We rent survey drones to mapping and inspection crews, and the machines we can buy don't last with people who don't own them. I want our own: a folding drone with eight rotors in four coaxial pairs, carrying a stabilised camera. We'd build 100 a year. Parts and assembly should stay under €6,000 without the camera, and our depot must be able to swap damaged bits itself.

It has to survey for 70 minutes with the camera on board, and lift payloads of up to 1 kg in all. Ready to fly with battery and camera it must weigh less than 6 kg. Standing, it can't be taller than 350 mm, because of the van racks. Folded, the airframe goes into a case 650 x 350 x 200 mm inside; whatever comes off by hand gets its own pockets. One person sets it up without tools. Crews walk between sites with the battery still in the aircraft, so there must be a way to carry it like that with the power off. Losing one motor must not mean losing the aircraft. It flies in drizzle and dust, so IP43. Crews land badly: assume three times its full weight on one leg.

The camera is the one we already stock, visible and thermal, 59 x 41 x 30 mm and about 85 g, with two M2.5 threads 48 mm apart underneath. It must look anywhere from straight down to 25 degrees above level. Our chargers are for six-cell packs, 22.2 V, so stay with those.

The designer's answer:

**What the numbers ask for**

At the 6 kg limit, swapping the 0.25 kg gimbal and camera for a 1 kg payload gives 6.75 kg, or 66 N of lift. A bad landing puts 3 x 66.2 = 199 N on one leg. Seventy minutes decides the battery and the rotors. The case decides how everything folds.

**Rotors as large as the fold allows**

Hover power falls with disc area. Four discs of 487 mm cover 0.745 m², so 59 N (6 kg) needs an ideal 335 W. Discs of 400 mm would need 408 W, which the battery cannot spare. The rotor axes stand 576 mm apart across and 525 mm along, which leaves 89 and 38 mm between tips.

The motors are bought 4006 outrunners of 300 rpm/V, driving directly. I govern them at 4,800 rpm, where I estimate 134 N from all eight and 0.44 N m at an upper rotor. Lifting 66 N takes 0.44 x 66/134 = 0.22 N m, against 0.35 rated and 0.55 peak. Full speed is above the continuous rating, so it is for bursts only.

**Folding flat into the case**

Arms that fold downward lose at once: 218 mm from pivot to rotor is more than the 200 mm case. They fold in their own plane instead. The front pair swings back 113 degrees and the rear pair forward 127 degrees. The front pivots stand 176 mm apart and the rear ones 226 mm, so the front arms lie inside the rear ones. With the blades laid along the arms, the airframe measures about 573 x 305 x 146 mm.

Each blade turns on its own pin between hub and cap, held by the friction of a wave washer. It can swing back when it hits something, and the depot replaces two matched blades instead of a propeller.

**A joint that folds daily and does not work loose**

At full thrust an arm lifts 134/4 = 33.5 N at 218 mm. The front lock pin, 67 mm behind the pivot, sees 33.5 x 218/67 = 109 N, and the pivot 142 N. Winged M4 screws hold both points. A bush in the arm is 17 mm long, exactly the gap between the frame plates, so the screw clamps plate, bush and plate metal to metal. One newton metre by hand, beyond the self-locking nut's drag, gives about 1/(0.2 x 0.004) = 1,250 N. Plain 5.95 mm sleeves in reamed 6 mm holes take the shear, so no thread bears on a hole.

**Aluminium where carbon would be lighter**

Carbon laminate and tube would save mass. I use 7075-T6 for plates, arms, struts and skids because it suits the price and the depot: it mills, saws and reams simply, and a bent tube shows its damage. The frame plates are 1.5 mm. The arms are 16 mm box tube with 1 mm walls, and see 33.5 x 218 x 8/1,090 = 54 MPa at the pivot holes and roughly 70 at their first lightening slots. The front tails' slots carry the lock pin's 109 N and see about 140; the alloy yields near 500. The cost is mass. My budget is 4.65 kg with the camera, and I estimate that the aluminium structure brings it to about 5.3 kg.

**Motor mounts that do not sing**

Each pair stands back to back on two 3 mm milled plates. They are screwed to aluminium spacers that pass through a printed nylon sleeve, so the nylon carries no screw preload. Blades pass 98 times a second in hover (2 x 2,950/60) and 160 times at full speed. The plate thickness is meant to keep the motor's rocking above that; it needs a test.

**Battery underneath, with a dead position**

Two 12 Ah packs hold 2 x 22.2 x 12 = 533 Wh. On top, 74 mm of pack over a deck at 270 mm reaches 344 mm before its cage and the antenna, which breaks the height limit. So the cage hangs under the belly on two dovetails, with the packs' middle 36.5 mm aft to help balance the gimbal ahead.

A sprung pin drops into one of two slots 9 mm apart. In the forward one the power contacts overlap by 6.4 mm; in the rear one they stand 2.6 mm clear, so the battery is aboard but dead. The rail's mouth is flared and the runners have tapered noses, so the cage can be offered up roughly. The end plates and floor are phenolic laminate, which insulates.

The speed controllers are limited to 17.5 A each, 140 A in all. Two 80 A fuses and two pairs of 90 A poles carry that.

**Legs that unplug**

Each strut leans out 23 degrees, which sets the skids 320 mm apart. A snap button holds it in a milled socket. In a level landing on one leg, 199 N acts 79 mm outboard of the point where the strut leaves its end sleeve: 15.8 N m, or 95 MPa in the 16 x 1 mm tube, a fifth of its yield strength.

**A steady camera that twists off**

Geared servos would bring backlash into the picture, so each axis has a direct-drive motor of 0.015 N m rated torque.

- Tilt: the camera's centre is 3.5 mm off the axis, 0.084 x 9.81 x 0.0035 = 0.003 N m.
- Roll: the camera, 9.65 mm to one side, gives 0.008 N m. The 23 g tilt motor on the other side gives 0.007 N m back.
- Pan: about 0.2 kg at 35 mm, brought to 180 degrees a second in 0.1 s, needs roughly 0.008 N m.

The gimbal hangs from a plate on four silicone dampers rated for 300 g each. It locks with a quarter turn and a sprung catch, and six concentric contact tracks make the connection.

**Keeping drizzle out, and the wiring in**

The speed controllers and power board lie between the plates. Side walls, two printed bulkheads and a rubber membrane round the belly cables close that bay. The canopy covers the flight controller and radio. Phase wires run inside the arms to keyed plugs at the bulkheads, with a slack loop at each pivot.

**Processes for a hundred a year**

Only the blades (1,600 a year) and the rubber skid caps justify moulds. The canopy is vacuum-formed ASA with 5 degrees of draft, over one raised tool. Plates are milled from sheet, metal spacers and sleeves turned, brackets laser-cut and bent. Awkward, mostly lightly loaded shapes are printed in nylon powder. Motors, controllers, camera, connectors and plungers are bought.

**Assembly and repair**

The lower plate is built up first with rail, boards and sockets, then closed by the upper plate. Arms are finished on the bench, slid in between the plates and plugged in. An arm comes out again after its plugs, pivot screw, pivot sleeve and lock pin. Canopy, gimbal, legs, propellers and battery follow.

**Check against the brief**

- 70 minutes: missed on paper. At a budgeted 450 W in survey cruise, 533 Wh lasts 71 minutes with nothing left; keeping 20% back gives 57. Hovering takes more, an estimated 545 W, and so ends sooner. Before release the packs must hold at least 450 x 70/60/0.8 = 656 Wh, or more if a test flight draws over 450 W. With the present cells that adds 2.12 x (656/533 - 1) = 0.49 kg to 2.12 kg of packs, which lighter cells and a lighter structure must save again, or the power rises too; the cage and the balance then have to be worked out again. The model still has the 533 Wh packs.
- 1 kg payload: met on paper, 134 N of thrust against 66 N.
- Under 6 kg: met by estimate at about 5.3 kg, but over my own 4.65 kg budget. The larger packs would make it about 5.8 kg before any saving, too near 6 kg for an estimate to settle, so with them the structure must lose mass and it must be weighed again.
- Height: met, 310 mm against 350.
- Case: met, 573 x 305 x 146 mm with legs, battery and gimbal off, against 650 x 350 x 200. Pockets for those are still to be laid out.
- No tools: met if fingers reach that 1 N m plus the nut's drag on the 20 mm wings, which must be tried; otherwise the wings must grow. The two aerial leads must also be unscrewed by finger when the legs come off.
- Carrying with power off: met, contacts 2.6 mm apart.
- One motor lost: to be tested. With the camera, a corner needs 13 N, which takes one rotor about 0.44 x 13/16.8 = 0.34 N m, just inside its continuous rating, but 0.37 N m with the larger packs. Then, or with 1 kg, it runs above that rating and could fail too, which would bring the aircraft down, so the flight controller has still to be set to shift lift to the other diagonal and land: 13 N on each corner of the damaged diagonal leaves (66 - 26)/2 = 20 N on each of the other two, or 0.44 x 20/33.5 = 0.26 N m a rotor. Holding the heading against the unpaired rotor's 0.34 N m adds up to 0.34/6 = 0.06 N m, which makes 0.32 against 0.35 rated, so the motors' heating must be part of the test.
- IP43: missed at the gimbal controller, which hangs outside the bay. Its 1.5 mm vents admit the 1 mm test wire, so it needs a closed case. The rest is to be tested.
- Hard landing: to be tested. The struts hold on paper in a level landing; the printed tees, and a landing on one end of a skid, need drops. First the 1.5 mm plates round the leg sockets must be worked out for 199 x 0.103 = 20.5 N m.
- Camera: met for fit, with screw holes 48 mm apart, and range, 90 degrees down to 30 up against 25. Steadiness is to be tested: I estimate the gimbal arms' first mode at about 53 Hz, close to the 49 turns a second of hover, so it relies on dampers and balanced propellers until the 6 mm pan and roll arms are stiffened, which they must be.
- Depot repairs: met for arms, blades, legs, gimbal and battery, which come off with hand tools or none. Reaching the boards between the plates means lifting the upper plate and sealing the bay again.
- Six-cell packs: met, 22.2 V.
- 100 a year: not shown. The processes suit it, but machine and assembly hours have to be added up.
- €6,000: not costed. Aluminium stock, few moulds and bought drives help, but parts and assembly must be priced before release.

design.py (build123d, millimetres) builds the pieces and their assembly, and ends with product, the parts list, where each made piece names the folder of its shop programs. Its other words: bodies: what moves as one, the first standing still; joins: how the copies of a body hold; joints: a tree, each at 0 in the pose drawn; stops: copies that meet at the end of a range; cables: drawn only; order: each copy with the way it comes from, and how far; show: about six seconds of the product at work; yearly: how many are made in a year; spec: the ratings, loads, sizes and flows of such a product; drives: what moves each axis; tools: tool points with their payload; balances: it walks, flies, swims or balances. Part 1 of 4:

FILE: design.py
"""RangePro X8: a folding coaxial octocopter for survey work, with a two-lens camera on a three-axis gimbal.

The nose points to -y, the skids stand on z = 0, and the origin lies under the middle of the four rotor axes.
"""
import functools
import math
from itertools import accumulate

from build123d import *


# Screw holes
CLEAR_M2, CLEAR_M25, CLEAR_M3 = 2.4, 2.9, 3.4
FIT_M3, FIT_M4 = 3.1, 4.1  # close holes, which locate
M2, M25, M3, M4 = 2, 2.5, 3, 4
M4_PITCH = 0.7
SIDES = (1, -1)

# Heights of the centre frame
PLATE_T = 1.5
FRAME_GAP = 17
Z_BELLY = 250
Z_DECK = Z_BELLY + PLATE_T
Z_ROOF = Z_DECK + FRAME_GAP
Z_TOP = Z_ROOF + PLATE_T
Z_ARM = Z_DECK + FRAME_GAP / 2

# Rotor layout and arms
ROTOR_X, ROTOR_Y = 288, 262.5
ARM_REACH = 218  # pivot to rotor axis
FRONT_SWEEP, REAR_SWEEP = -23.5, 36.5
FRONT_TAIL, REAR_TAIL = 67, 85  # pivot to lock pin
FRONT_FOLD, REAR_FOLD = 113, 127
ARM_SIDE, ARM_WALL, ARM_CORNER = 16, 1, 1.5
ARM_END, TAIL_END = 190, 8
ARM_SLOT_L, ARM_SLOT_W = 33, 9
ARM_SLOTS = (36, 81, 126)
BUSH_D, BUSH_L, BUSH_SEAT, BUSH_LEAD = 9.95, FRAME_GAP, 10, 0.4  # as long as the spacers: the wing screws clamp both plates hard on it
BUSH_FOOT, BUSH_FOOT_SEAT = 8.95, 9  # its shoulder stops on the lower wall
SHIM_D, SHIM_BORE, SHIM_T = 15, BUSH_SEAT + 0.1, 0.5


def along_arm(sweep, out, across=0):
    """A point beside the right-hand arm of that sweep, measured from its pivot."""
    c, s = math.cos(math.radians(sweep)), math.sin(math.radians(sweep))
    return (ROTOR_X + (out - ARM_REACH) * c - across * s, math.copysign(ROTOR_Y, sweep) + (out - ARM_REACH) * s + across * c)


def both(*points):
    """Each point, then its twin on the other side."""
    return [(side * p[0], *p[1:]) for p in points for side in SIDES]


def square(x, y, centre=(0, 0)):
    return [(centre[0] + i * x, centre[1] + j * y) for j in (-1, 1) for i in SIDES]


def circle_of(d, count, start=0):
    turns = [math.radians(start + 360 * k / count) for k in range(count)]
    return [(d / 2 * math.cos(t), d / 2 * math.sin(t)) for t in turns]


PIVOTS = both(along_arm(FRONT_SWEEP, 0), along_arm(REAR_SWEEP, 0))
LOCKS = both(along_arm(FRONT_SWEEP, -FRONT_TAIL), along_arm(REAR_SWEEP, -REAR_TAIL))

# Frame plates
WAIST, LOBE_X, LOBE_Y, LOBE_ROOT = 64, 75.5, 20, 27
WAIST_FRONT, WAIST_REAR = -128, 83
TAIL_Y, TAIL_FLAT = 136, 55
HORN_R = 9  # round each pivot
NOSE_Y = PIVOTS[0][1] - HORN_R
SPACER_D = 6
STOP_D, STOP_WAIST, STOP_RIM = 12, 7, 3  # an unfolded arm's tail lies against it
STOP_GAP = 0.2  # the lock pin, not the stop, sets the arm
STOP_OFF = (ARM_SIDE + STOP_D) / 2 + STOP_GAP
STOPS = both(along_arm(FRONT_SWEEP, -44, STOP_OFF), along_arm(REAR_SWEEP, -REAR_TAIL, -STOP_OFF))
NOSE_SPACERS = [(0, -177), (0, -165)]
PLAIN_SPACERS = both((26, -112), (55.5, -48), (18, 94))
SIDE_WALL_X, SIDE_WALL_T, SIDE_WALL_FROM, SIDE_WALL_TO = 60.3, 2, -124, 51  # keeps spray and fingers from the electrics
SIDE_TABS, SIDE_TAB_L, SIDE_TAB_ROOT = (-78, 32), 32, 1.1
BAY_X, BAY_CORNER = SIDE_WALL_X - SIDE_WALL_T / 2, 11  # two bulkheads close the bay between the side walls, clear of the arms' tails
BULKHEAD_T, BULKHEAD_CORNER_T, BULKHEAD_LAP, BULKHEAD_H = 1.5, 3, 3, FRAME_GAP - 0.3  # bedded in sealant above and below
BULKHEAD_STEP, BULKHEAD_NOTCH = (25, 75), (1.7, 1.4)  # the rear one goes round the power board; the rear light's lead fills its notch
NUT_PLATE_L, NUT_PLATE_W, NUT_PLATE_T, NUT_PLATE_H, NUT_BARREL, NUT_PLATE_SEAT = 17, 6, 0.8, 4.8, 6.4, 9
RIVET_D, RIVET_HEAD, RIVET_PITCH = 2, 3.4, 12
RIVETS = [(x, y + side * RIVET_PITCH / 2) for x, y in PIVOTS + LOCKS for side in SIDES]
WIRE_HATCH, WIRE_HATCH_R = (0, -110, 38, 24), 8  # x, y, width, length
MEMBRANE_T, MEMBRANE_LAP = 2, 3.5  # rubber on the deck shuts the hatch round its cables
BELLY_WAYS = {"monitor": (4, -117, 2), "video": (-4, -117, 2.5), "light": (-12, -117, 1.5)}  # x, y, diameter
ROOF_HATCHES, ROOF_HATCH_R = [(0, -113, 30, 18), (0, -20, 30, 18), *both((30, -59, 12, 30))], 5
EDGING_T, EDGING_LIP = 0.5, 1.2  # rubber strip round each cable way
GROMMET_HOLE, GROMMET_BORE, GROMMET_D, GROMMET_LIP = 6, 4, 9, 1.5
SMA_D, SMA_HOLE = 6.35, 6.5  # SMA bulkhead thread, 1/4-36
RADIO_SMAS = both((43, -58))
PAYLOAD_SMA = (35, -124)
SMAS = RADIO_SMAS + [PAYLOAD_SMA]

# Winged screws
WING_SPAN, WING_H, WING_T, WING_BOSS, WING_BOSS_H, WING_L = 20, 12.5, 2.6, 8, 4.6, 30
SHANK_D, SHANK_SEAT, SHANK_L = 5.95, 6, FRAME_GAP + 2 * PLATE_T - 0.2  # a plain sleeve round each screw, in reamed holes, takes the shear
PIVOT_FLANGE_D, LOCK_FLANGE_D, SHANK_FLANGE_T = 11, 14, 1
LOCK_COLLAR_D = 9  # passes through the canopy and seats on the upper plate
WING_WASHER_T, WING_SQUEEZE = 2, 0.5  # rubber stuck under a lock pin's flange seals the canopy's hole
CONE_D, CONE_BORE, CONE_T, CONE_H = 9, 4.3, 1, 1.2  # DIN 6796 M4, 1.3 high when free: keeps a pivot's 1.2 kN as the faces bed in
WING_TURNS = (0, 90, 0, 0, 80, 100, 80, 100)  # pivots, then lock pins

# Motor mounts
SLEEVE_FROM, SLEEVE_W, SLEEVE_H, SLEEVE_BORE, SLEEVE_NOSE = 160, 19.5, 21, 16.3, 199
SLEEVE_WINDOW, SLEEVE_WAY, SLEEVE_NOSE_H = (24, 7), 12, FRAME_GAP - 0.2
MOUNT_T, MOUNT_R, MOUNT_EAR = 3, 16.5, 3.9  # so thick that a motor rocks faster than its blades pass
MOUNT_SEAT, MOUNT_COUNTERBORE = 2, 6.2  # under the motor screws' heads, so that the screws fill the base's threads
MOUNT_BOLTS = [(194 - ARM_REACH, side * 9.8) for side in SIDES]
MOUNT_SPACER_D, MOUNT_SPACER_SEAT = 5, 5.2  # the plates are clamped on these, not on the nylon
MOUNT_LEAD = (-15, 0, 6, 13)  # the phase wires and their plug pass here, under a notch of the motor's base
POST_AT, POST_D, POST_PIN, POST_SEAT = 18, 5, 2.8, 3
Z_MOTOR = FRAME_GAP / 2 + MOUNT_T  # from the arm's axis
POST_L = 2 * Z_MOTOR - 0.4
PHASE_PLUG = (18, 11, 4.4)
PHASE_PLUG_IN, PHASE_PLUG_RISE = 4, 2.9  # its inner half is potted in a bulkhead's corner, and the arm's half plugs in from outside

# Rotor motors, size 4006
MOTOR_D, MOTOR_H, MOTOR_BASE_D, MOTOR_BASE_T = 44.5, 21, 34, 4
MOTOR_PCD, PROP_PCD, MOTOR_OPEN = 25, 12, 9
MOTOR_SHAFT, MOTOR_STUD, MOTOR_SEAT_D, MOTOR_SEAT_T = 4, 8, 17, 4
MOTOR_TUBE_D, MOTOR_TUBE_H = 13, 16.5
BEARING_D, BEARING_W, BEARING_LOW = 9, 4, 1.5  # 684 ZZ
STATOR_D, STATOR_H, STATOR_Z, STATOR_YOKE, TEETH, TOOTH_W = 40, 6, 7.5, 22, 18, 1.6
COIL_W, COIL_H, COIL_FROM, COIL_TO = 3.8, 10.5, 11.6, 18.4
BELL_FROM, BELL_RIM, BELL_WALL, SPOKES, SPOKE_W = 4.5, 18, 0.8, 6, 3.6
MAGNETS, MAGNET_W, AIR_GAP = 24, 4.2, 0.25

# Folding propellers
PROP_D = 487
HINGE_R, HINGE_PIN, HINGE_BORE = 21, 6, 6.3
WAVE_D, WAVE_BORE, WAVE_T, WAVE_H = 12.6, 10, 0.2, 0.8  # a 15 N wave washer under each blade sets its friction
HINGE_STEP_D, HINGE_STEP_H = WAVE_BORE - 0.2, WAVE_H - 0.2  # centres the washer, and keeps it from going flat
ROOT_D, ROOT_T, ROOT_L, ROOT_TIP = 13, 4.5, 28, 8
HUB_W, HUB_T, HUB_BOSS_L, HUB_BOSS_H, HUB_CAP_T = 12, 3, 19, WAVE_H + ROOT_T, 2
HUB_BORE = MOTOR_SHAFT + 0.05
BLADE_L = PROP_D / 2 - HINGE_R
BLADE_FOLD = 126
BLADE_EDGE = 0.7
BLADE_ROWS = [  # from the hinge, leading edge, trailing edge, pitch angle, thickness
    (7, 7.5, -7.5, 2, 3), (16, 9.5, -9, 7, 3), (27, 11.5, -13, 14, 3), (37, 12.5, -21, 19, 3), (60, 12.5, -20.5, 17.5, 2.9),
    (110, 12, -17.5, 11.5, 2.5), (160, 10.5, -14, 8.5, 2), (205, 9, -11, 7, 1.6), (BLADE_L, 4, -10, 6.5, 1.3)]

# Canopy
CANOPY_WALL, CANOPY_DRAFT, CANOPY_FROM, CANOPY_TO = 1.5, 5, -183, 133.5
CANOPY_ROWS = [  # y, half width at the rim, half width of the flat top, height
    (-188, 31, 27, 3.2), (-183, 40, 36, 4), (-178, 47, 41, 6.5), (-170, 52.5, 44, 11.5), (-155, 58, 45, 19), (-135, 61.5, 45, 26.5), (-110, 62.5, 45, 31),
    (-85, 62.5, 45, 32.5), (-55, 62.5, 45, 33), (20, 62.5, 45, 33), (55, 62.5, 45, 29.5), (85, 62, 45, 22.5), (105, 59.5, 45, 16),
    (120, 54, 43, 10.5), (129, 47.5, 40, 6.5), (134, 41, 36, 4)]
CANOPY_H = max(row[3] for row in CANOPY_ROWS)
NOSE_RECESS, SIDE_RECESS, RECESS_DRAFT, RECESS_FILLET = 16, 19, 6, 3
DIMPLE_R, PIN_HOLE = 4.5, LOCK_COLLAR_D + 1
LOCK_COLLAR_H = CANOPY_WALL + WING_WASHER_T - WING_SQUEEZE
GPS_Y, GPS_D, GPS_H, GPS_PAD_D, GPS_PAD_T, GPS_LEAD = -17, 65, 5, 56, 2, 11

# Landing gear, measured down the strut from the belly
LEG_X, LEG_LEAN = 57.5, 23
SKID_D, SKID_WALL, SKID_L = 10, 1, 258
CAP_D, CAP_NECK, CAP_L, CAP_RIM, CAP_END = 16, 13, 14, 6, 3
Z_SKID = CAP_D / 2
LEG_L = (Z_BELLY - Z_SKID) / math.cos(math.radians(LEG_LEAN))
FLANGE_X, FLANGE_Y, FLANGE_T, FLANGE_R = 36, 40, 4, 4.5
FLANGE_HOLES = square(13.5, 15)
LEG_SPACERS = both(*[(LEG_X + x, y) for x, y in FLANGE_HOLES])
SOCKET_AF, SOCKET_L, SOCKET_BORE, SOCKET_FLOOR = 22, 34, 16.1, 7
SOCKET_CORNERS, SOCKET_PLINTH, SOCKET_ROOT, SOCKET_MOUTH = 25, 13, 2.6, 0.6  # across the bevelled corners; the square part; its fillets; lead-in
BUTTON_HOLE, BUTTON_PLAY, DISH_D, DISH_ANGLE = 6.5, 0.25, 16, 140  # the dish leaves 1.2 of wall, so that a thumb frees the button
BOND_GAP, CAP_GRIP = 0.15, 0.25  # on the radius: room for epoxy in a printed bore, and the stretch of a rubber cap
STRUT_D, STRUT_WALL = 16, 1
FERRULE_BORE, FERRULE_D, FERRULE_SEAT, SPIGOT_L, COLLAR_L, COLLAR_DEPTH = 13.6, 19, 16.1, 26, 26, 16
BUTTON_AT, BUTTON_D, BUTTON_STAND, BUTTON_LEAF, BUTTON_W, BUTTON_T = 18, 6, 4, 34, 7, 0.5
STRUT_FROM, STRUT_TO = SOCKET_L + COLLAR_L - COLLAR_DEPTH, LEG_L - 8
TEE_D, TEE_H, TEE_BAR_D, TEE_BAR_L, TEE_SLIT = 20.5, 32, 14.5, 44, 0.5  # the ears meet before they yield
TEE_EAR_Y, TEE_EAR_Z, TEE_EAR_D, TEE_EAR_W = 13.5, 24, 7.5, 7
TEE_PIN_D, TEE_PIN_L, TEE_PIN_Z = 3, 20, 15  # clocks the skid on its strut
CLIP_AT, CLIP_H, CLIP_WALL, CLIP_ARM, CLIP_BAR, CLIP_SLIT = 168, 16, 1.6, 58, 6, 1.2
CLIP_EAR_Y, CLIP_EAR_D, CLIP_EAR_W = 12.5, 6.5, 5.5
AERIAL_D, AERIAL_L, AERIAL_OUT, AERIAL_RISE, AERIAL_RING_H = 12, 76, 43, 42, 9

# Battery rail and cage
RAIL_W, RAIL_T, RAIL_FROM, RAIL_TO = 77, 6, -49, 87
DOVETAIL_X, DOVETAIL_MOUTH, DOVETAIL_H, DOVETAIL_ANGLE, DOVETAIL_PLAY = 24, 9.4, 4, 60, 0.15
DOVETAIL_HANG, DOVETAIL_HEADROOM = 0.2, 0.5  # the battery hangs on the flanks, which centre it
RAIL_FLARE, RAIL_RAMP, RAMP_ANGLE = (1, 3), 1, 30  # lead-ins at the tail: sideways and along, and upward
RAIL_WINDOWS = [(0, -12, 20, 54), (0, 50, 20, 58)]
RAIL_HOLE, RAIL_HOLES = 4.5, both((35, 73.5), (35, 65.5), (35, 20), (35, -27.5), (35, -34), (13.5, 32), (13.5, -7.5))
RAIL_SLOT, RAIL_SLOTS = (22, 6), (-26, 4, 34, 64)
RAIL_SCREWS = both((14, -42), (35, -4), (35, 58.5), (14, 80))
Z_RAIL = Z_BELLY - RAIL_T
CAGE_T = 2
CAGE_FROM, CAGE_TO = -46, 105  # between the end plates
CAGE_L = CAGE_TO - CAGE_FROM
CAGE_CORNERS = [(17, 140.5, 4), (22, 143.5, 4), (58, 143.5, 10), (58, 204, 20), (49, 233, 10), (38, 242.5, 5)]  # x, z, radius
CAGE_WINDOWS = both((32, 170, 24, 32), (32, 202, 24, 20))
RUNNER_DROP, RUNNER_LEAD, RUNNER_SLOT, RUNNER_SLOTS = 8, 1.5, (34, 5), (-42, 0, 42)
RUNNER_NOSE_W, RUNNER_NOSE_L, RUNNER_NOSE_FOOT, RUNNER_RAMP = 5.5, 14, 2.5, 2  # finds the groove from 2 mm off
RUNNER_SCREW_DROP = 5
RUNNER_ENDS = both((DOVETAIL_X, Z_RAIL - RUNNER_SCREW_DROP))
ROD_D, ROD_TAP = 5, 8
PACK_W, PACK_H, PACK_L, PACK_CELLS = 49, 74, 137, 6
PACK_X, PACK_Y = PACK_W / 2 + 0.1, CAGE_TO - PACK_L / 2
PACK_HEADROOM, PACK_SIDE_ROOM = 12, 2.9  # for 10% of swelling in the stack, and for packs that are 2 mm oversize
LID_W, LID_T, LID_SHORT = 92, 1, 2  # a flat plate under the runners; its ends clear the latch screws' heads
Z_LID = Z_RAIL - RUNNER_DROP - LID_T
Z_PACK = Z_LID - PACK_HEADROOM - PACK_H
Z_FLOOR, FLOOR_W, FLOOR_TAB, FLOOR_TAB_X, FLOOR_RELIEF = Z_PACK - CAGE_T, 96, 16, 26, 4
SIDE_RODS = both(*[(PACK_X + PACK_W / 2 + PACK_SIDE_ROOM + ROD_D / 2, z) for z in (164, 198)])
RODS = SIDE_RODS + both((12, Z_FLOOR - ROD_D / 2))  # the last pair carries the floor, and ties the end plates onto its tabs
PACK_PAD = (42, 130, 16)  # soft open-cell foam, 4 kPa as the lid squeezes it by 25%
SIDE_PAD = (120, 14, 4)  # keeps each side rod off the cells' edges
BUFFER, Z_BUFFER = (22, 44, 20), Z_PACK + 25  # the packs squeeze it by 30%
PACK_PLUG, PACK_PLUG_AT = (16, 24, 8), (20, Z_PACK + 30)  # on each pack's face
FUSE, Z_FUSE = (41, 12, 8), Z_PACK + 56  # MIDI size
LATCH_Y, LATCH_STEP, LATCH_PIN, LATCH_TRAVEL = 117, 9, 4, 4
LATCH_SLOT = (5.8, LATCH_PIN + 0.2)  # close along the rail and wide across it, so that any battery's pin drops in
LATCH_THREAD, LATCH_THREAD_L, LATCH_HEX, LATCH_KNOB = 8, 15, 10, 18
LATCH_W, LATCH_H, LATCH_L, LATCH_SCREW_X, LATCH_TAP = 24, 10, 17, 8, 7
Z_LATCH = Z_BELLY - 0.5 - LATCH_THREAD_L
LATCH_SCREWS = both((LATCH_SCREW_X, Z_LATCH + LATCH_H / 2))

# Blind-mating power connector and its bracket
Z_PLUG, PLUG_FLANGE, PLUG_FLANGE_T, PLUG_SCREW_X = 227, (74, 16), 4, 31
SHROUD, SHROUD_WALL, SHROUD_L, PLUG_NOSE, PLUG_BACK, PLUG_BACK_L = (58, 16), 1.3, 10, 8, (46, 10), 6
POLES, POLE_D, BATTERY_LEAD = (-12, -4, 4, 12), 3.5, 4
SHROUD_PLAY, POLE_PLAY = 0.1, 0.25  # the shroud bears before the sprung contacts do
SMALL_PIN_D, SMALL_PINS = 1.6, both(*[(x, y) for x in (17.5, 21) for y in (-3.6, -1.2, 1.2, 3.6)])
PLUG_GAP = 0.6  # the latch drops in before the connector bottoms
SOCKET_Y = CAGE_FROM - CAGE_T - 2 * PLUG_FLANGE_T - SHROUD_L - PLUG_GAP
BRACKET_W, BRACKET_T, BRACKET_BEND, BRACKET_FOOT, BRACKET_DROP = 76, 2, 2, 15.5, 34
FLOAT, FLOAT_HOLE, FLOAT_BORE, FLOAT_D, FLOAT_LIP = 1, 8, 4, 11, 1.5  # the socket floats so far each way, in two soft grommets
FLOAT_L = BRACKET_T + 2 * FLOAT_LIP
FLOAT_WASHER_D, FLOAT_WASHER_T = FLOAT_HOLE + 4 * FLOAT, 1  # laps the bracket all round at full float, against the battery's pull
BRACKET_Y = SOCKET_Y - FLOAT_LIP - BRACKET_T  # the wall's front face
BRACKET_SCREWS = both((30, -58))
CLINCH_D, CLINCH_H, CLINCH_SHANK = 6.3, 1.5, 4.2

# Strobes
STROBE_D, STROBE_BASE, STROBE_SCREW_X, STROBE_LEAD, STROBE_BOOT = 24, 4.5, 6, 4, 5
Z_FRONT_LIGHT, Z_REAR_LIGHT = 235, Z_ARM + 2.5
LAMP_T, LAMP_BEND, LAMP_W, LAMP_FOOT, LAMP_DROP, LAMP_Y = 1.5, 1.5, 28, 25, 25, -185
HOLDER_L, HOLDER_WEB, HOLDER_NOTCH, HOLDER_PILOT = 11, 3, 17, 2.3
HOLDER_W, HOLDER_SCREWS = 31, both((12, 130))

# Gimbal mount
PAN_Y = -125
Z_CRADLE_AXIS = 103
Z_GIMBAL_PLATE, DAMPER_H = 181, 12
Z_SPIDER = Z_GIMBAL_PLATE + PLATE_T + DAMPER_H
DAMPERS = square(42, 47)  # from the pan axis
DAMPER_D, DAMPER_NECK, DAMPER_LIP, DAMPER_TAIL, DAMPER_TAIL_D = 15, 7, 9, 17, 5.5
STANDOFFS = square(44, 18, (0, 3))
STANDOFF_AF, STANDOFF_L, STANDOFF_TAP = 5.5, Z_BELLY - Z_GIMBAL_PLATE - PLATE_T, 8
GIMBAL_RAIL, GIMBAL_EDGE = (34, 52), 55
SPIDER_ARM, SPIDER_BAR, SPIDER_DECK, SPIDER_EYE, SPIDER_WAY = 11, 9, (44, 52), 14, 10
PAYLOAD_HOLES = square(7.5, 7.5)
RING_D, RING_H, RING_PCD, RING_LIP = 40, 9, 34, 6
HEAD_D, HEAD_LUG_D, HEAD_LUG_T, HEAD_H, HEAD_BORE, HEAD_FLOOR = 22, 28, 2.9, 22, 18, 2
HEAD_LUGS, HEAD_LUG_R = ((0, 13), (180, 7)), 1.2  # heading and width: unequal, so that the head goes in one way only
BAYONET_TURN, BAYONET_PLAY, NOTCH_PLAY, POCKET_PLAY = 90, 0.1, 0.4, 0.6
CATCH_DROP, CATCH_PIN, CATCH_TRAVEL, CATCH_THREAD_L, CATCH_HEX, CATCH_KNOB = 6, 2.5, 2.5, 8.5, 6, 8  # snaps into the neck at the stop
CONTACT_D, CONTACT_T, CONTACT_SINK = 18.9, 1.2, 2.6  # a disc of concentric tracks in the head: each pin meets its own at any angle
TRACKS, TRACK_PITCH, TRACK_GAP = 6, 1.6, 0.4  # from the middle: video, its screen, two bus lines, ground, 12 V
CONTACT_BLOCK_D, CONTACT_BLOCK_T, CONTACT_PIN = 18.2, 1.9, 0.8  # carries the sprung pins under the spider
BOX, BOX_Y, BOX_PAD = (46, 30, 14), 8, (18, 16, 3)

# Gimbal
GIMBAL_MOTOR_D, GIMBAL_MOTOR_H, GIMBAL_MOTOR_BASE, GIMBAL_PCD, GIMBAL_BORE, GIMBAL_TAP = 23, 16, 5, 13, 5, 4
GIMBAL_HOLES = circle_of(GIMBAL_PCD, 4, 45)
LINK_W, LINK_T, LINK_BEND, LINK_BLEND, LINK_SEAT, LINK_COUNTERBORE = 11, 6, 12, 4.2, 3, 4.4
LINK_WAY, LINK_WAY_DEPTH, LINK_RUN_OUT, LINK_EYE = 3, 4.2, 10, 6  # an open channel for the loom
Z_PAN = Z_SPIDER - HEAD_H - GIMBAL_MOTOR_H  # the pan motor's output face
ROLL_FACE = 37  # pan axis to the roll motor's output face
TILT_FACE = -24  # roll axis to the tilt motor's output face
TILT_POSE = 20
CAMERA, CAMERA_R, CAMERA_UP = (59, 30, 41), 3.5, 3.5
CRADLE_WALL, CRADLE_CHEEK, CRADLE_FLOOR, CRADLE_DEPTH, CRADLE_PLAY = 1.8, 4, 4, 17, 0.15
CAMERA_X = TILT_FACE + CRADLE_CHEEK + CRADLE_PLAY + CAMERA[0] / 2
CAMERA_SCREW_X, CAMERA_TAP = 24, 5
CAMERA_RIBS, CAMERA_RIB_PITCH, CAMERA_RIBS_X = 8, 2.6, 17
BRIDGE_H, BRIDGE_T, LOOM_GROOVE, LOOM_WINDOW = 14, 2, (2.4, 3), (8, 6)  # the camera's back stop, and the loom's way to it
SENSOR, SENSOR_X = (20, 12, 3), 8  # the gimbal's inertial sensor, on the bridge
CAMERA_PLUG, CAMERA_SOCKET, CAMERA_SOCKET_AT, PLUG_GRIP = (11, 5, 5), (7, 2, 4), (18, 10), 0.06  # on the camera's back
CRADLE_SEAT = 1.8
LENSES = [(-18, 16, 2.5), (9, 23, 4)]  # visible and thermal: place, diameter, height
BEZEL_W, BEZEL_H = 2, 1.5

# Electronics between the plates and under the canopy
VOLTS = 22.2
BOARD_T, BOARD_LIFT, BOARD_SPACER_D, BOARD_CORNER, BOARD_HOLE = 1.6, 3, 6, 3, 3.2
POWER_BOARD, POWER_BOARD_Y = (48, 168), -10
POWER_BOARD_HOLES = both((19, -89), (14, 24), (14, 68))
BATTERY_PADS, BATTERY_PAD_Y, BATTERY_HOLE, ESC_PAD_X, ESC_HOLE = (-13.5, -4.5, 4.5, 13.5), -78, 4.3, 20, 1.8
ESC = (14, 26, 5)
ESCS = both((35, -37), (35, -81), (52, -31.5), (33, 16))  # front upper, front lower, rear upper, rear lower
ESC_PADS = ((-43, -38.5), (-75, -79.5), (-66, -70.5), (-52, -47.5))  # plus and minus, in the order of ESCS
POWER_PORTS = {"pilot": (-7, -20), "payload": (17, -20), "backup": (-4.7, 24), "radio": (5.8, 24), "front light": (-5, 69), "rear light": (3, 69)}
PORT_H = 3.6  # JST GH sockets
BREAKOUT, BREAKOUT_AT, BREAKOUT_CORNER, BREAKOUT_HOLE = (11, 71), (53.5, -86.8), 1.5, 2.2  # on the deck, inside the bay
BREAKOUT_HOLES = [(0, -33.2), (0, 33.2)]
BREAKOUT_LIFT, BREAKOUT_WINDOW, BREAKOUT_SLOT = 1, (7.4, 61), (5.4, 61)  # it lies on an insulating frame; only its outlets stand out of the belly
BREAKOUT_INPUTS = {"signals": -18.5, "supply": 3, "ethernet": 24.5}  # along the board, on top
BREAKOUT_OUTPUTS = {"pwm": -23.1, "sbus": -11.7, "i2c": -2.8, "ethernet": 6, "serial": 14.8, "power": 25}  # underneath
PILOT, PILOT_Y, PILOT_PAD = (42, 62, 18), -66, 3
RADIO, RADIO_Y, RADIO_PAD = (46, 60, 16), 25, 1
COAX_PLUG, COAX_PLUG_AT = (3.6, 16, 3.6), (48, -88)

MIN = (Align.CENTER, Align.CENTER, Align.MIN)
MAX = (Align.CENTER, Align.CENTER, Align.MAX)


# Sketches and rows that several pieces use

def outline(corners):
    """A polygon from (x, y, corner radius), counter-clockwise."""
    with BuildSketch() as shape:
        Polygon(*[corner[:2] for corner in corners], align=None)
        for x, y, radius in corners:
            if radius:
                fillet(shape.vertices().sort_by_distance((x, y, 0))[0], radius)
    return shape.sketch


def symmetric(half):
    """The corners of the +x half, then their mirror images."""
    return half + [(-x, y, radius) for x, y, radius in reversed(half)]


def discs(points, d):
    with BuildSketch() as shape:
        with Locations(*points):
            Circle(d / 2)
    return shape.sketch


def windows(rows, radius):
    with BuildSketch() as shape:
        for x, y, width, length in rows:
            with Locations((x, y)):
                RectangleRounded(width, length, radius)
    return shape.sketch


def eased(rows, count):
    """Rows at even steps on curves through the given ones, which never overshoot them."""
    steps = [math.hypot(b[0] - a[0], max(abs(v - u) for u, v in zip(a[1:], b[1:]))) for a, b in zip(rows, rows[1:])]
    rates = [[(v - u) / step for u, v in zip(a, b)] for a, b, step in zip(rows, rows[1:], steps)]
    slopes = [rates[0], *([2 * p * q / (p + q) if p * q > 0 else 0 for p, q in zip(a, b)] for a, b in zip(rates, rates[1:])), rates[-1]]
    starts, out = [0, *accumulate(steps)], []
    for i in range(count):
        run = i * starts[-1] / (count - 1)
        k = max(n for n in range(len(steps)) if starts[n] <= run)
        t, step = (run - starts[k]) / steps[k], steps[k]
        out.append([(1 + 2 * t) * (1 - t) ** 2 * a + t * (1 - t) ** 2 * step * p + t * t * (3 - 2 * t) * b + t * t * (t - 1) * step * q
                    for a, b, p, q in zip(rows[k], rows[k + 1], slopes[k], slopes[k + 1])])
    return out


def end_rims(part, d):
    """The circles of that diameter on the lowest and the highest face."""
    groups = part.edges().filter_by(GeomType.CIRCLE).group_by(Axis.Z)
    return [edge for edge in groups[0] + groups[-1] if abs(2 * edge.radius - d) < 0.01]


# Centre frame

def horn(pivot, start, end):
    """The corner whose rounding is centred on a pivot, between the edges that come from start and go to end."""
    lines = []
    for point, hand in ((start, -1), (end, 1)):
        to_pivot = Vector(pivot) - Vector(point)
        lines.append((Vector(point), to_pivot.rotate(Axis.Z, hand * math.degrees(math.asin(HORN_R / to_pivot.length)))))
    (a, u), (b, v) = lines
    corner = a + u * ((b - a).cross(v).Z / u.cross(v).Z)
    return (corner.X, corner.Y, HORN_R)


def frame_outline():
    """The waisted shape of both plates, with the holes that they share."""
    with BuildSketch() as shape:
        add(outline(symmetric([
            horn(PIVOTS[0], (0, NOSE_Y), (WAIST, WAIST_FRONT)), (WAIST, WAIST_FRONT, 10),
            (WAIST, -LOBE_ROOT, 4), (LOBE_X, -LOBE_Y, 4), (LOBE_X, LOBE_Y, 4), (WAIST, LOBE_ROOT, 4),
            (WAIST, WAIST_REAR, 4), horn(PIVOTS[2], (WAIST, WAIST_REAR), (TAIL_FLAT, TAIL_Y)), (TAIL_FLAT, TAIL_Y, 0)])))
        add(discs(PIVOTS + LOCKS, SHANK_SEAT), mode=Mode.SUBTRACT)
        add(discs(NOSE_SPACERS + PLAIN_SPACERS + LEG_SPACERS, CLEAR_M3), mode=Mode.SUBTRACT)
        add(discs(STOPS, FIT_M3), mode=Mode.SUBTRACT)
    return shape.sketch


def breakout_screws():
    return [(BREAKOUT_AT[0] + x, BREAKOUT_AT[1] + y) for x, y in BREAKOUT_HOLES]


def standoff_points():
    return [(x, PAN_Y + y) for x, y in STANDOFFS]


def make_lower_plate():
    with BuildPart() as plate:
        with BuildSketch():
            add(frame_outline())
            add(windows([WIRE_HATCH], WIRE_HATCH_R), mode=Mode.SUBTRACT)
            add(windows([(*BREAKOUT_AT, *BREAKOUT_SLOT)], 1.1), mode=Mode.SUBTRACT)
            add(discs(RAIL_SCREWS + BRACKET_SCREWS + POWER_BOARD_HOLES + HOLDER_SCREWS, CLEAR_M3), mode=Mode.SUBTRACT)
            add(discs(breakout_screws() + standoff_points(), CLEAR_M2), mode=Mode.SUBTRACT)
            add(discs(SMAS, SMA_HOLE), mode=Mode.SUBTRACT)
            with Locations(*both(*[(SIDE_WALL_X, y) for y in SIDE_TABS])):
                SlotCenterToCenter(SIDE_TAB_L + 2 * SIDE_TAB_ROOT, SIDE_WALL_T + 0.3, rotation=90, mode=Mode.SUBTRACT)
            with Locations((0, LATCH_Y), (0, LATCH_Y + LATCH_STEP)):  # flight and transport
                SlotOverall(*LATCH_SLOT, mode=Mode.SUBTRACT)
        extrude(amount=PLATE_T)
        with Locations(*[(x, y, PLATE_T) for x, y in RIVETS]):
            CounterSinkHole(RIVET_D / 2 + 0.05, RIVET_HEAD / 2 + 0.05, counter_sink_angle=90)
    return plate.part


def make_upper_plate():
    with BuildPart() as plate:
        with BuildSketch():
            add(frame_outline())
            add(windows(ROOF_HATCHES, ROOF_HATCH_R), mode=Mode.SUBTRACT)
            add(discs(SMAS, GROMMET_HOLE), mode=Mode.SUBTRACT)  # ways for the coaxial leads
        extrude(amount=PLATE_T)
    return plate.part


def make_side_wall():
    """Lies along x with its height as y; its tabs stand in slots of the lower plate."""
    foot = [(middle + side * SIDE_TAB_L / 2, y, radius) for middle in SIDE_TABS for side in (-1, 1)
            for y, radius in ((0.1 - PLATE_T, 0), (0, SIDE_TAB_ROOT))[::side]]
    with BuildPart() as wall:
        with BuildSketch():
            add(outline([(SIDE_WALL_FROM, 0, 0), *foot, (SIDE_WALL_TO, 0, 0), (SIDE_WALL_TO, FRAME_GAP - 0.1, 1), (SIDE_WALL_FROM, FRAME_GAP - 0.1, 1)]))
        extrude(amount=SIDE_WALL_T)
    return wall.part


def bay_corners(end):
    """On the deck, in the middle of the inner face of a bulkhead's two bevelled corners; x points out of the bay."""
    heading = math.copysign(45, end)
    return [Location((side * (BAY_X - BAY_CORNER / 2), end + math.copysign(BAY_CORNER / 2, end), 0), (0, 0, heading if side > 0 else 180 - heading))
            for side in SIDES]


def bulkhead(end, step=()):
    """A wall across the side walls' ends, which it laps, with two pockets for phase plugs in each corner. The origin is on the deck."""
    sense, across, lap = math.copysign(1, end), BAY_CORNER + BULKHEAD_T, BAY_X + SIDE_WALL_T + BOND_GAP
    bevel = BAY_X + BULKHEAD_CORNER_T * math.sqrt(2)
    inner = [*((x, abs(y - end)) for x, y in step), (BAY_X - BAY_CORNER, BAY_CORNER), (BAY_X, 0), (lap, 0), (lap, -BULKHEAD_LAP)]
    outer = [(lap + BULKHEAD_T, -BULKHEAD_LAP), (lap + BULKHEAD_T, bevel - lap - BULKHEAD_T), (bevel - across, across),
             *((x + BULKHEAD_T, abs(y - end) + BULKHEAD_T) for x, y in step[::-1])]
    half = [(x, end + sense * out) for x, out in inner + outer]
    with BuildPart() as wall:
        with BuildSketch():
            Polygon(*[(0, half[0][1]), *half, (0, half[-1][1])][::int(sense)], align=None)
            mirror(about=Plane.YZ)
        extrude(amount=BULKHEAD_H)
        with Locations(*[corner * Pos(0, 0, FRAME_GAP / 2 + side * PHASE_PLUG_RISE) for corner in bay_corners(end) for side in SIDES]):
            Box(3 * BULKHEAD_CORNER_T, PHASE_PLUG[1] + 2 * BOND_GAP, PHASE_PLUG[2] + 2 * BOND_GAP, mode=Mode.SUBTRACT)
    return wall.part


def make_front_bulkhead():
    return bulkhead(SIDE_WALL_FROM)


def make_rear_bulkhead():
    with BuildPart() as wall:
        add(bulkhead(SIDE_WALL_TO, [BULKHEAD_STEP, (BULKHEAD_STEP[0], SIDE_WALL_TO + BAY_CORNER)]))
        with Locations((POWER_PORTS["rear light"][0], BULKHEAD_STEP[1], BULKHEAD_H)):
            Box(BULKHEAD_NOTCH[0], 3 * BULKHEAD_T, BULKHEAD_NOTCH[1], align=MAX, mode=Mode.SUBTRACT)
    return wall.part


def make_belly_membrane():
    """Each cable is a tight fit in its hole; the thin ones are laid in through knife slits, which the adhesive shuts."""
    x, y, width, length = WIRE_HATCH
    with BuildPart() as membrane:
        with BuildSketch():
            add(windows([(x, y, width + 2 * MEMBRANE_LAP, length + 2 * MEMBRANE_LAP)], WIRE_HATCH_R + MEMBRANE_LAP))
            add(discs([(pole, y) for pole in POLES], BATTERY_LEAD), mode=Mode.SUBTRACT)
            for *centre, d in BELLY_WAYS.values():
                add(discs([tuple(centre)], d), mode=Mode.SUBTRACT)
        extrude(amount=MEMBRANE_T)
    return membrane.part


def tapped_rod(d, length, thread, depth=None):
    """A turned spacer, tapped right through or to a depth at each end."""
    with BuildPart() as rod:
        Cylinder(d / 2, length, align=MIN)
        chamfer(rod.edges().filter_by(GeomType.CIRCLE), 0.3)
        with Locations(Plane.XY.offset(length), Plane.XY.rotated((180, 0, 0))):
            Hole(thread / 2, depth or length)
    return rod.part


def make_frame_spacer():
    return tapped_rod(SPACER_D, FRAME_GAP, M3)


def make_arm_stop():
    with BuildPart() as stop:
        add(tapped_rod(STOP_D, FRAME_GAP, M3))
        with BuildSketch(Plane.XY.offset(STOP_RIM)):
            Circle(STOP_D)
            Circle(STOP_WAIST / 2, mode=Mode.SUBTRACT)
        extrude(amount=FRAME_GAP - 2 * STOP_RIM, mode=Mode.SUBTRACT)
    return stop.part


# Arms

def arm_slots(tail):
    """Middles of the lightening slots, which are the same in all four faces."""
    return (-tail / 2, *ARM_SLOTS)


def box_arm(tail):
    with BuildPart() as arm:
        with BuildSketch(Plane.YZ.offset(-tail - TAIL_END)):
            RectangleRounded(ARM_SIDE, ARM_SIDE, ARM_CORNER)
            offset(amount=-ARM_WALL, mode=Mode.SUBTRACT)
        extrude(amount=tail + TAIL_END + ARM_END)
        for plane in (Plane.XY, Plane.XZ):
            with BuildSketch(plane):
                with Locations(*[(x, 0) for x in arm_slots(tail)]):
                    SlotOverall(ARM_SLOT_L, ARM_SLOT_W)
            extrude(amount=ARM_SIDE, both=True, mode=Mode.SUBTRACT)
        with Locations((0, 0), (-tail, 0)):
            Hole(BUSH_FOOT_SEAT / 2)
            Cylinder(BUSH_SEAT / 2, ARM_SIDE, align=MIN, mode=Mode.SUBTRACT)
    return arm.part


def make_front_arm():
    return box_arm(FRONT_TAIL)


def make_rear_arm():
    return box_arm(REAR_TAIL)


def make_arm_bush():
    with BuildPart() as bush:
        Cylinder(BUSH_FOOT / 2, BUSH_L)
        with Locations((0, 0, BUSH_L / 2)):
            Cylinder(BUSH_D / 2, (BUSH_L + ARM_SIDE) / 2 - ARM_WALL, align=MAX)
        Hole(SHANK_SEAT / 2)
        chamfer(end_rims(bush, BUSH_D) + end_rims(bush, BUSH_FOOT), BUSH_LEAD)  # the plates spring over it as the tail swings home
        chamfer(end_rims(bush, SHANK_SEAT)[-1], 0.3)
    return bush.part


def shank_sleeve(flange, collar_h=0):
    """A plain shank for a wing screw; the origin is on the face that seats on the upper plate."""
    with BuildPart() as sleeve:
        Cylinder(SHANK_D / 2, SHANK_L, align=MAX)
        if collar_h:
            Cylinder(LOCK_COLLAR_D / 2, collar_h, align=MIN)
        with Locations((0, 0, collar_h)):
            Cylinder(flange / 2, SHANK_FLANGE_T, align=MIN)
        chamfer(end_rims(sleeve, SHANK_D) + end_rims(sleeve, flange), 0.3)
        Hole(FIT_M4 / 2)
    return sleeve.part


def make_pivot_sleeve():
    """Stays in the frame: the arm turns on it, and does not touch the screw."""
    return shank_sleeve(PIVOT_FLANGE_D)


def make_lock_sleeve():
    """Bonded on its wing screw, and lifts with it; out of its nut, it still stands in the upper plate and the arm."""
    return shank_sleeve(LOCK_FLANGE_D, LOCK_COLLAR_H)


def make_pivot_shim():
    with BuildPart() as shim:
        add(tube(SHIM_D, SHIM_BORE, SHIM_T))
        chamfer(end_rims(shim, SHIM_D)[-1], 0.3)  # leads the arm in between the plates
    return shim.part


def make_motor_sleeve():
    """Bonded over the arm's tip; its nose lies between the two motor plates. The origin is on the rotor axis."""
    start, shoulder, nose = SLEEVE_FROM - ARM_REACH, ARM_END - ARM_REACH, SLEEVE_NOSE - ARM_REACH
    bolt_x, bolt_y = MOUNT_BOLTS[0]
    with BuildPart() as sleeve:
        with BuildSketch(Plane.YZ.offset(start)):
            RectangleRounded(SLEEVE_W, SLEEVE_H, 2.5)
        extrude(amount=shoulder - start)
        chamfer(sleeve.faces().sort_by(Axis.X)[0].edges(), 0.5)
        with BuildSketch():
            flare = [(shoulder - 8, SLEEVE_W / 2 - 0.5, 0), (bolt_x - 1, bolt_y + MOUNT_EAR - 0.2, 3), (nose, bolt_y + MOUNT_EAR - 0.2, 3)]
            add(outline([(x, -y, radius) for x, y, radius in flare] + flare[::-1]))
            with Locations(*MOUNT_BOLTS):
                Circle(MOUNT_SPACER_SEAT / 2, mode=Mode.SUBTRACT)
        extrude(amount=SLEEVE_NOSE_H / 2, both=True)
        with BuildSketch(Plane.YZ.offset(start)):
            RectangleRounded(SLEEVE_BORE, SLEEVE_BORE, ARM_CORNER)
        extrude(amount=shoulder - start, mode=Mode.SUBTRACT)
        chamfer(sleeve.faces().sort_by(Axis.X)[0].inner_wires()[0].edges(), 0.4)
        with BuildSketch(Plane.YZ.offset(shoulder)):
            RectangleRounded(SLEEVE_WAY, ARM_SIDE - 2 * ARM_WALL, 2)  # way for the phase wires and their plugs
        extrude(amount=nose - shoulder, mode=Mode.SUBTRACT)
        with BuildSketch(Plane.XZ):
            with Locations((start + 2.5 + SLEEVE_WINDOW[0] / 2, 0)):
                SlotOverall(*SLEEVE_WINDOW)
        extrude(amount=SLEEVE_W, both=True, mode=Mode.SUBTRACT)
    return sleeve.part


def make_motor_plate():
    bolt_x, bolt_y = MOUNT_BOLTS[0]
    with BuildPart() as plate:
        with BuildSketch():
            Circle(MOUNT_R)
            with Locations(((bolt_x - MOUNT_EAR) / 2, 0)):
                RectangleRounded(MOUNT_EAR - bolt_x, 2 * (bolt_y + MOUNT_EAR), MOUNT_EAR)
            with Locations((POST_AT / 2, 0)):
                SlotCenterToCenter(POST_AT, 2 * MOUNT_EAR)
            offset(amount=2.5)
            offset(amount=-2.5)  # rounds the inside corners
            Circle(MOTOR_OPEN / 2, mode=Mode.SUBTRACT)
            add(discs(MOUNT_BOLTS, CLEAR_M3), mode=Mode.SUBTRACT)
            add(discs([(POST_AT, 0)], POST_SEAT), mode=Mode.SUBTRACT)
            add(windows([MOUNT_LEAD], 1.5), mode=Mode.SUBTRACT)
        extrude(amount=MOUNT_T)
        with Locations(Plane.XY.rotated((180, 0, 0))):
            with Locations(*circle_of(MOTOR_PCD, 4, 45)):
                CounterBoreHole(CLEAR_M3 / 2, MOUNT_COUNTERBORE / 2, MOUNT_T - MOUNT_SEAT, MOUNT_T)
    return plate.part


def make_mount_spacer():
    return tapped_rod(MOUNT_SPACER_D, FRAME_GAP, M3)


def make_motor_post():
    """Props the outer ends of the two motor plates apart against knocks; it is bonded into the lower one."""
    with BuildPart() as post:
        Cylinder(POST_D / 2, FRAME_GAP)
        Cylinder(POST_PIN / 2, POST_L)
        chamfer(end_rims(post, POST_PIN), 0.3)
    return post.part


# Propellers

def make_hub():
    """The origin is on the motor's seat; the blades turn on the two tapped pins, onto which the cap is screwed tight."""
    with BuildPart() as hub:
        with BuildSketch():
            SlotCenterToCenter(2 * HINGE_R, HUB_W)
        extrude(amount=HUB_T)
        with BuildSketch(Plane.XY.offset(HUB_T)):
            SlotOverall(HUB_BOSS_L, HUB_W)
        extrude(amount=HUB_BOSS_H)
        with BuildSketch(Plane.XY.offset(HUB_T)):
            add(discs(circle_of(2 * HINGE_R, 2), HINGE_STEP_D))
        extrude(amount=HINGE_STEP_H)
        with BuildSketch(Plane.XY.offset(HUB_T)):
            add(discs(circle_of(2 * HINGE_R, 2), HINGE_PIN))
        extrude(amount=HUB_BOSS_H)
        Hole(HUB_BORE / 2)
        with Locations(*circle_of(PROP_PCD, 2)):
            Hole(CLEAR_M3 / 2)
        with Locations(*circle_of(2 * HINGE_R, 2)):
            Hole(M3 / 2)
    return hub.part


def make_hub_cap():
    with BuildPart() as cap:
        with BuildSketch():
            SlotCenterToCenter(2 * HINGE_R, HUB_W - 2)
            Circle(MOTOR_SHAFT / 2 + 0.15, mode=Mode.SUBTRACT)
            add(discs(circle_of(PROP_PCD, 2) + circle_of(2 * HINGE_R, 2), CLEAR_M3), mode=Mode.SUBTRACT)
        extrude(amount=HUB_CAP_T)
    return cap.part


def blade_rows():
    return eased(BLADE_ROWS, 28)


def aerofoil(x, lead, trail, pitch, thick):
    """A cambered section with a round nose and a blunt trailing edge."""
    chord, rise = lead - trail, math.tan(math.radians(pitch))
    upper, lower = [], []
    for share in (0.02, 0.08, 0.2, 0.35, 0.55, 0.78, 1):
        y = lead - share * chord
        half = (thick - 0.35 * BLADE_EDGE) * 1.3 * math.sqrt(share) * (1 - share) + share * BLADE_EDGE / 2
        middle = y * rise + 0.1 * (chord - ROOT_D) * share * (1 - share)
        upper.append((x, y, middle + half))
        lower.append((x, y, middle - half))
    skin = Edge.make_spline([Vector(p) for p in (*upper[::-1], (x, lead, lead * rise), *lower)], parameters=list(range(15)))
    return Face(Wire([skin, Edge.make_line(lower[-1], upper[-1])]))


@functools.cache
def make_blade_ccw():
    """Turns counter-clockwise seen from above. The origin is the middle of the hinge.

    Blades are weighed and paired within 0.02 g, and each propeller is balanced on its hub.
    """
    with BuildPart() as blade:
        loft([aerofoil(*row) for row in blade_rows()])
        with BuildSketch():
            Circle(ROOT_D / 2)
            add(outline([(0, -ROOT_D / 2, 0), (ROOT_L, -ROOT_TIP / 2, 2), (ROOT_L, ROOT_TIP / 2, 2), (0, ROOT_D / 2, 0)]))
        extrude(amount=ROOT_T / 2, both=True)
        Hole(HINGE_BORE / 2)
    return blade.part

def make_blade_cw():
    with BuildPart() as blade:
        add(make_blade_ccw())
        mirror(about=Plane.XZ, mode=Mode.REPLACE)
    return blade.part


# Canopy

def canopy_section(y, rim, top, height):
    lean = math.tan(math.radians(CANOPY_DRAFT))
    with BuildSketch(Plane.XZ.offset(-y)) as section:
        with BuildLine():
            for side in SIDES:
                Bezier((side * rim, 0), (side * (rim - 0.6 * height * lean), 0.6 * height), (side * (top + 0.6 * (rim - top)), height), (side * top, height))
            Line((-top, height), (top, height))
            Line((-rim, 0), (rim, 0))
        make_face()
    return section.sketch


def recess(at, half_width, heading, floor, wall):
    """A drafted pocket with a round end, open toward heading."""
    with BuildPart() as pocket:
        with BuildSketch(Plane.XY.offset(floor - wall)):
            with Locations(Location(at, heading)):
                with Locations((25, 0)):
                    SlotCenterToCenter(50, 2 * (half_width + wall * (1 - math.tan(math.radians(RECESS_DRAFT)))))
        extrude(amount=CANOPY_H + 5, taper=-RECESS_DRAFT)
        fillet(pocket.faces().sort_by(Axis.Z)[0].edges(), min(RECESS_FILLET, half_width / 4) + wall)
    return pocket.part


@functools.cache
def canopy_hull(wall):
    """The smooth outside of the canopy or, with a wall, the room under it."""
    rows = [list(row) for row in CANOPY_ROWS]
    for row, before, after in zip(rows, CANOPY_ROWS[:1] + CANOPY_ROWS, CANOPY_ROWS[1:] + CANOPY_ROWS[-1:]):
        run = after[0] - before[0]
        row[1] -= wall * math.hypot(1, (after[1] - before[1]) / run)
        row[3] -= wall * math.hypot(1, (after[3] - before[3]) / run)
    with BuildPart() as body:
        loft([canopy_section(*row) for row in eased(rows, 40)])
    return body.part


def canopy_span(wall):
    """The block whose drafted ends are the nose and the tail."""
    with BuildPart() as span:
        with BuildSketch(Plane.XY.offset(-1)):
            with Locations((0, (CANOPY_FROM + CANOPY_TO) / 2)):
                Rectangle(4 * WAIST, CANOPY_TO - CANOPY_FROM - 1.8 * wall)
        extrude(amount=2 * CANOPY_H, taper=CANOPY_DRAFT)
    return span.part


def canopy_body(wall=0):
    """The hull with its recesses for the lock pins and the nose screw."""
    pockets = [*(((x, y - 2), NOSE_RECESS, -90, CANOPY_WALL) for x, y in LOCKS[:2]),
               *(((x + math.copysign(4, x), y - 1), SIDE_RECESS, 90 - math.copysign(90, x), CANOPY_WALL) for x, y in LOCKS[2:]),
               (NOSE_SPACERS[0], DIMPLE_R, -90, CANOPY_WALL + BOARD_LIFT)]
    with BuildPart() as body:
        add(canopy_hull(wall))
        for pocket in pockets:
            add(recess(*pocket, wall), mode=Mode.SUBTRACT)
            if not wall:
                fillet([edge for edge in body.edges(Select.NEW) if (edge @ 0.5).Y > CANOPY_ROWS[0][0] + 0.1], CANOPY_WALL)
        add(canopy_span(wall), mode=Mode.INTERSECT)
    return body.part


def canopy_screws():
    return [NOSE_SPACERS[0], *STOPS[2:]]


def make_canopy():
    with BuildPart() as canopy:
        add(canopy_body())
        add(canopy_body(CANOPY_WALL), mode=Mode.SUBTRACT)
        for points, d in ((LOCKS, PIN_HOLE), (canopy_screws(), CLEAR_M3), ([(0, GPS_Y)], GPS_LEAD)):
            with Locations(*points):
                Hole(d / 2)
    return canopy.part


# Landing gear: a strut's axis is z, which rises toward the belly

def socket_side(root):
    """Flange and leaning post as seen along y, with that radius where they meet."""
    c, s = math.cos(math.radians(LEG_LEAN)), math.sin(math.radians(LEG_LEAN))
    half = [[(side * FLANGE_X / 2, 0, 0), (side * FLANGE_X / 2, -FLANGE_T, 0), ((FLANGE_T * s + side * SOCKET_AF / 2) / c, -FLANGE_T, root),
             (SOCKET_L * s + side * SOCKET_AF / 2 * c, side * SOCKET_AF / 2 * s - SOCKET_L * c, 0)] for side in (-1, 1)]
    return outline(half[0] + half[1][::-1])


def socket_axis():
    return Plane.XY.rotated((0, -LEG_LEAN, 0))


def make_leg_socket():
    """For the leg at +x; the origin is the middle of the flange's upper face. Its one button hole clocks the leg."""
    axis = socket_axis()
    with BuildPart() as socket:
        with BuildSketch(Plane.XZ):
            add(socket_side(SOCKET_ROOT))
        extrude(amount=SOCKET_AF / 2, both=True)
        with BuildSketch():
            RectangleRounded(FLANGE_X, FLANGE_Y, FLANGE_R)
            add(discs(FLANGE_HOLES, CLEAR_M3), mode=Mode.SUBTRACT)
        extrude(amount=-FLANGE_T)
        with BuildSketch(axis.offset(-SOCKET_PLINTH)):
            Rectangle(SOCKET_AF + 1, SOCKET_AF + 1)
            Rectangle(SOCKET_CORNERS, SOCKET_CORNERS, rotation=45, mode=Mode.SUBTRACT)
        extrude(amount=-SOCKET_L, mode=Mode.SUBTRACT)
        with Locations(axis.offset(-SOCKET_L).location * Rot(180, 0, 0)):
            CounterSinkHole(SOCKET_BORE / 2, SOCKET_BORE / 2 + SOCKET_MOUTH, SOCKET_L - SOCKET_FLOOR, 90)
        with Locations(axis.location * Location((0, SOCKET_AF / 2, BUTTON_PLAY - BUTTON_AT), (-90, 0, 0))):
            CounterSinkHole(BUTTON_HOLE / 2, DISH_D / 2, SOCKET_AF / 2, DISH_ANGLE)
    return socket.part


def make_mirrored_leg_socket():
    with BuildPart() as socket:
        add(make_leg_socket())
        mirror(about=Plane.XZ, mode=Mode.REPLACE)
    return socket.part


def make_strut_ferrule():
    """The origin is on the shoulder that meets the socket."""
    with BuildPart() as ferrule:
        Cylinder(STRUT_D / 2, SPIGOT_L, align=MIN)
        Cylinder(FERRULE_D / 2, COLLAR_L, align=MAX)
        chamfer(end_rims(ferrule, STRUT_D) + end_rims(ferrule, FERRULE_D), 0.5)
        Hole(FERRULE_BORE / 2)
        with Locations((0, 0, -COLLAR_L)):
            Cylinder(FERRULE_SEAT / 2, COLLAR_DEPTH, align=MIN, mode=Mode.SUBTRACT)
        with BuildSketch(Plane.XZ):
            with Locations((0, SOCKET_L - BUTTON_AT)):
                Circle(BUTTON_D / 2 + 0.15)
        extrude(amount=-STRUT_D, mode=Mode.SUBTRACT)
    return ferrule.part


def tube(d, bore, length, sense=1):
    with BuildPart() as piece:
        with BuildSketch():
            Circle(d / 2)
            Circle(bore / 2, mode=Mode.SUBTRACT)
        extrude(amount=sense * length)
    return piece.part


def make_strut():
    with BuildPart() as strut:
        add(tube(STRUT_D, STRUT_D - 2 * STRUT_WALL, STRUT_TO - STRUT_FROM))
        with Locations(Location((0, 0, STRUT_TO - LEG_L + TEE_PIN_Z), (0, 90, 0))):
            Hole(TEE_PIN_D / 2)
    return strut.part


def make_skid():
    return tube(SKID_D, SKID_D - 2 * SKID_WALL, SKID_L)


def make_tee():
    """The skid runs along y through the origin; the strut is bonded and pinned in the slit socket, which two screws draw shut."""
    floor = LEG_L - STRUT_TO
    with BuildPart() as tee:
        with BuildSketch(Plane.XZ):
            Circle(TEE_BAR_D / 2)
        extrude(amount=TEE_BAR_L / 2, both=True)
        chamfer(tee.edges().filter_by(GeomType.CIRCLE), 0.6)
        Cone(TEE_BAR_D / 2 - 1, TEE_D / 2, floor, align=MIN)
        with Locations((0, 0, floor)):
            Cylinder(TEE_D / 2, TEE_H - floor, align=MIN)
        with BuildSketch(Plane.YZ):
            with Locations((0, TEE_EAR_Z)):
                SlotCenterToCenter(2 * TEE_EAR_Y, TEE_EAR_D)
            add(discs([(side * TEE_EAR_Y, TEE_EAR_Z) for side in SIDES], CLEAR_M25), mode=Mode.SUBTRACT)
        extrude(amount=TEE_EAR_W / 2, both=True)
        with Locations((0, 0, TEE_H)):
            CounterSinkHole(STRUT_D / 2 + 0.05, STRUT_D / 2 + 0.6, TEE_H - floor, 90)
            Box(TEE_SLIT, TEE_BAR_L, TEE_H - floor - 3, align=MAX, mode=Mode.SUBTRACT)
        with BuildSketch(Plane.XZ):
            Circle(SKID_D / 2 + BOND_GAP)
        extrude(amount=TEE_BAR_L, both=True, mode=Mode.SUBTRACT)
        with Locations(Location((0, 0, TEE_PIN_Z), (0, 90, 0))):
            Hole(TEE_PIN_D / 2)
    return tee.part


def make_skid_cap():
    """The origin is where the skid ends."""
    mouth = CAP_END - CAP_L
    with BuildPart() as cap:
        with BuildSketch(Plane.XZ):
            add(outline([(SKID_D / 2 - CAP_GRIP, mouth, 0), (CAP_NECK / 2, mouth, 0.6), (CAP_NECK / 2, CAP_END - CAP_RIM, 0.5),
                         (CAP_D / 2, CAP_END - CAP_RIM, 0.8),
                         (CAP_D / 2, CAP_END, 2.5), (0, CAP_END, 0), (0, 0, 0), (SKID_D / 2 - CAP_GRIP, 0, 0)]))
        revolve(axis=Axis.Z)
    return cap.part


def aerial_seat():
    """The aerial's upright axis, seen from its clip on the leaning strut."""
    return Location((-AERIAL_OUT, 0, 0), (0, LEG_LEAN, 0))


def make_aerial_clip():
    with BuildPart() as clip:
        Cylinder(STRUT_D / 2 + CLIP_WALL, CLIP_H)
        with BuildSketch(Plane.YZ):
            RectangleRounded(CLIP_BAR, CLIP_BAR, 1.5)
        extrude(amount=-CLIP_ARM)
        with Locations(aerial_seat()):
            Cylinder(AERIAL_D / 2 + CLIP_WALL, AERIAL_RING_H)
            Cylinder(AERIAL_D / 2 + BOND_GAP, AERIAL_L, mode=Mode.SUBTRACT)
        with BuildSketch(Plane.YZ):
            SlotCenterPoint((CLIP_EAR_Y - 2, 0), (CLIP_EAR_Y, 0), CLIP_EAR_D)
            add(discs([(CLIP_EAR_Y, 0)], CLEAR_M2), mode=Mode.SUBTRACT)
        extrude(amount=CLIP_EAR_W / 2, both=True)
        Cylinder(STRUT_D / 2 + 0.05, CLIP_H, mode=Mode.SUBTRACT)
        with Locations((0, CLIP_EAR_Y)):
            Box(CLIP_SLIT, STRUT_D, CLIP_H, mode=Mode.SUBTRACT)
    return clip.part


# Battery

def dovetail_half_width(height):
    return DOVETAIL_MOUTH / 2 + height / math.tan(math.radians(DOVETAIL_ANGLE))


def ramp_run(rise):
    return rise / math.tan(math.radians(RAMP_ANGLE))


def make_battery_rail():
    """The origin lies on its underside, on the aircraft's upright axis."""
    with BuildPart() as rail:
        with BuildSketch():
            add(windows([(0, (RAIL_FROM + RAIL_TO) / 2, RAIL_W, RAIL_TO - RAIL_FROM)], 2))
            add(windows(RAIL_WINDOWS, 5), mode=Mode.SUBTRACT)
            with Locations(*both(*[(DOVETAIL_X, y) for y in RAIL_SLOTS])):
                SlotOverall(*RAIL_SLOT, rotation=90, mode=Mode.SUBTRACT)
            add(discs(RAIL_SCREWS + POWER_BOARD_HOLES[2:], M3), mode=Mode.SUBTRACT)
            add(discs(RAIL_HOLES, RAIL_HOLE), mode=Mode.SUBTRACT)
        extrude(amount=RAIL_T)
        with BuildSketch(Plane.XZ):
            with Locations(*both((DOVETAIL_X, 0))):
                add(outline(symmetric([(dovetail_half_width(0), 0, 0), (dovetail_half_width(DOVETAIL_H), DOVETAIL_H, 0)])))
        extrude(amount=RAIL_TO + 1, both=True, mode=Mode.SUBTRACT)
        with BuildSketch():
            with Locations(*both((DOVETAIL_X, 0))):
                add(outline(symmetric([(DOVETAIL_MOUTH / 2, RAIL_TO - RAIL_FLARE[1], 0), (DOVETAIL_MOUTH / 2 + RAIL_FLARE[0], RAIL_TO, 0)])))
        extrude(amount=DOVETAIL_H, mode=Mode.SUBTRACT)
        with BuildSketch(Plane.YZ):
            add(outline([(RAIL_TO - ramp_run(RAIL_RAMP), 0, 0), (RAIL_TO, 0, 0), (RAIL_TO, RAIL_RAMP, 0)]))
        extrude(amount=RAIL_W, both=True, mode=Mode.SUBTRACT)
    return rail.part


def runner_head():
    """Half the head's width, and the height of its top."""
    top = DOVETAIL_H - DOVETAIL_HEADROOM
    return dovetail_half_width(top - 0.5 + DOVETAIL_HANG) - DOVETAIL_PLAY, top
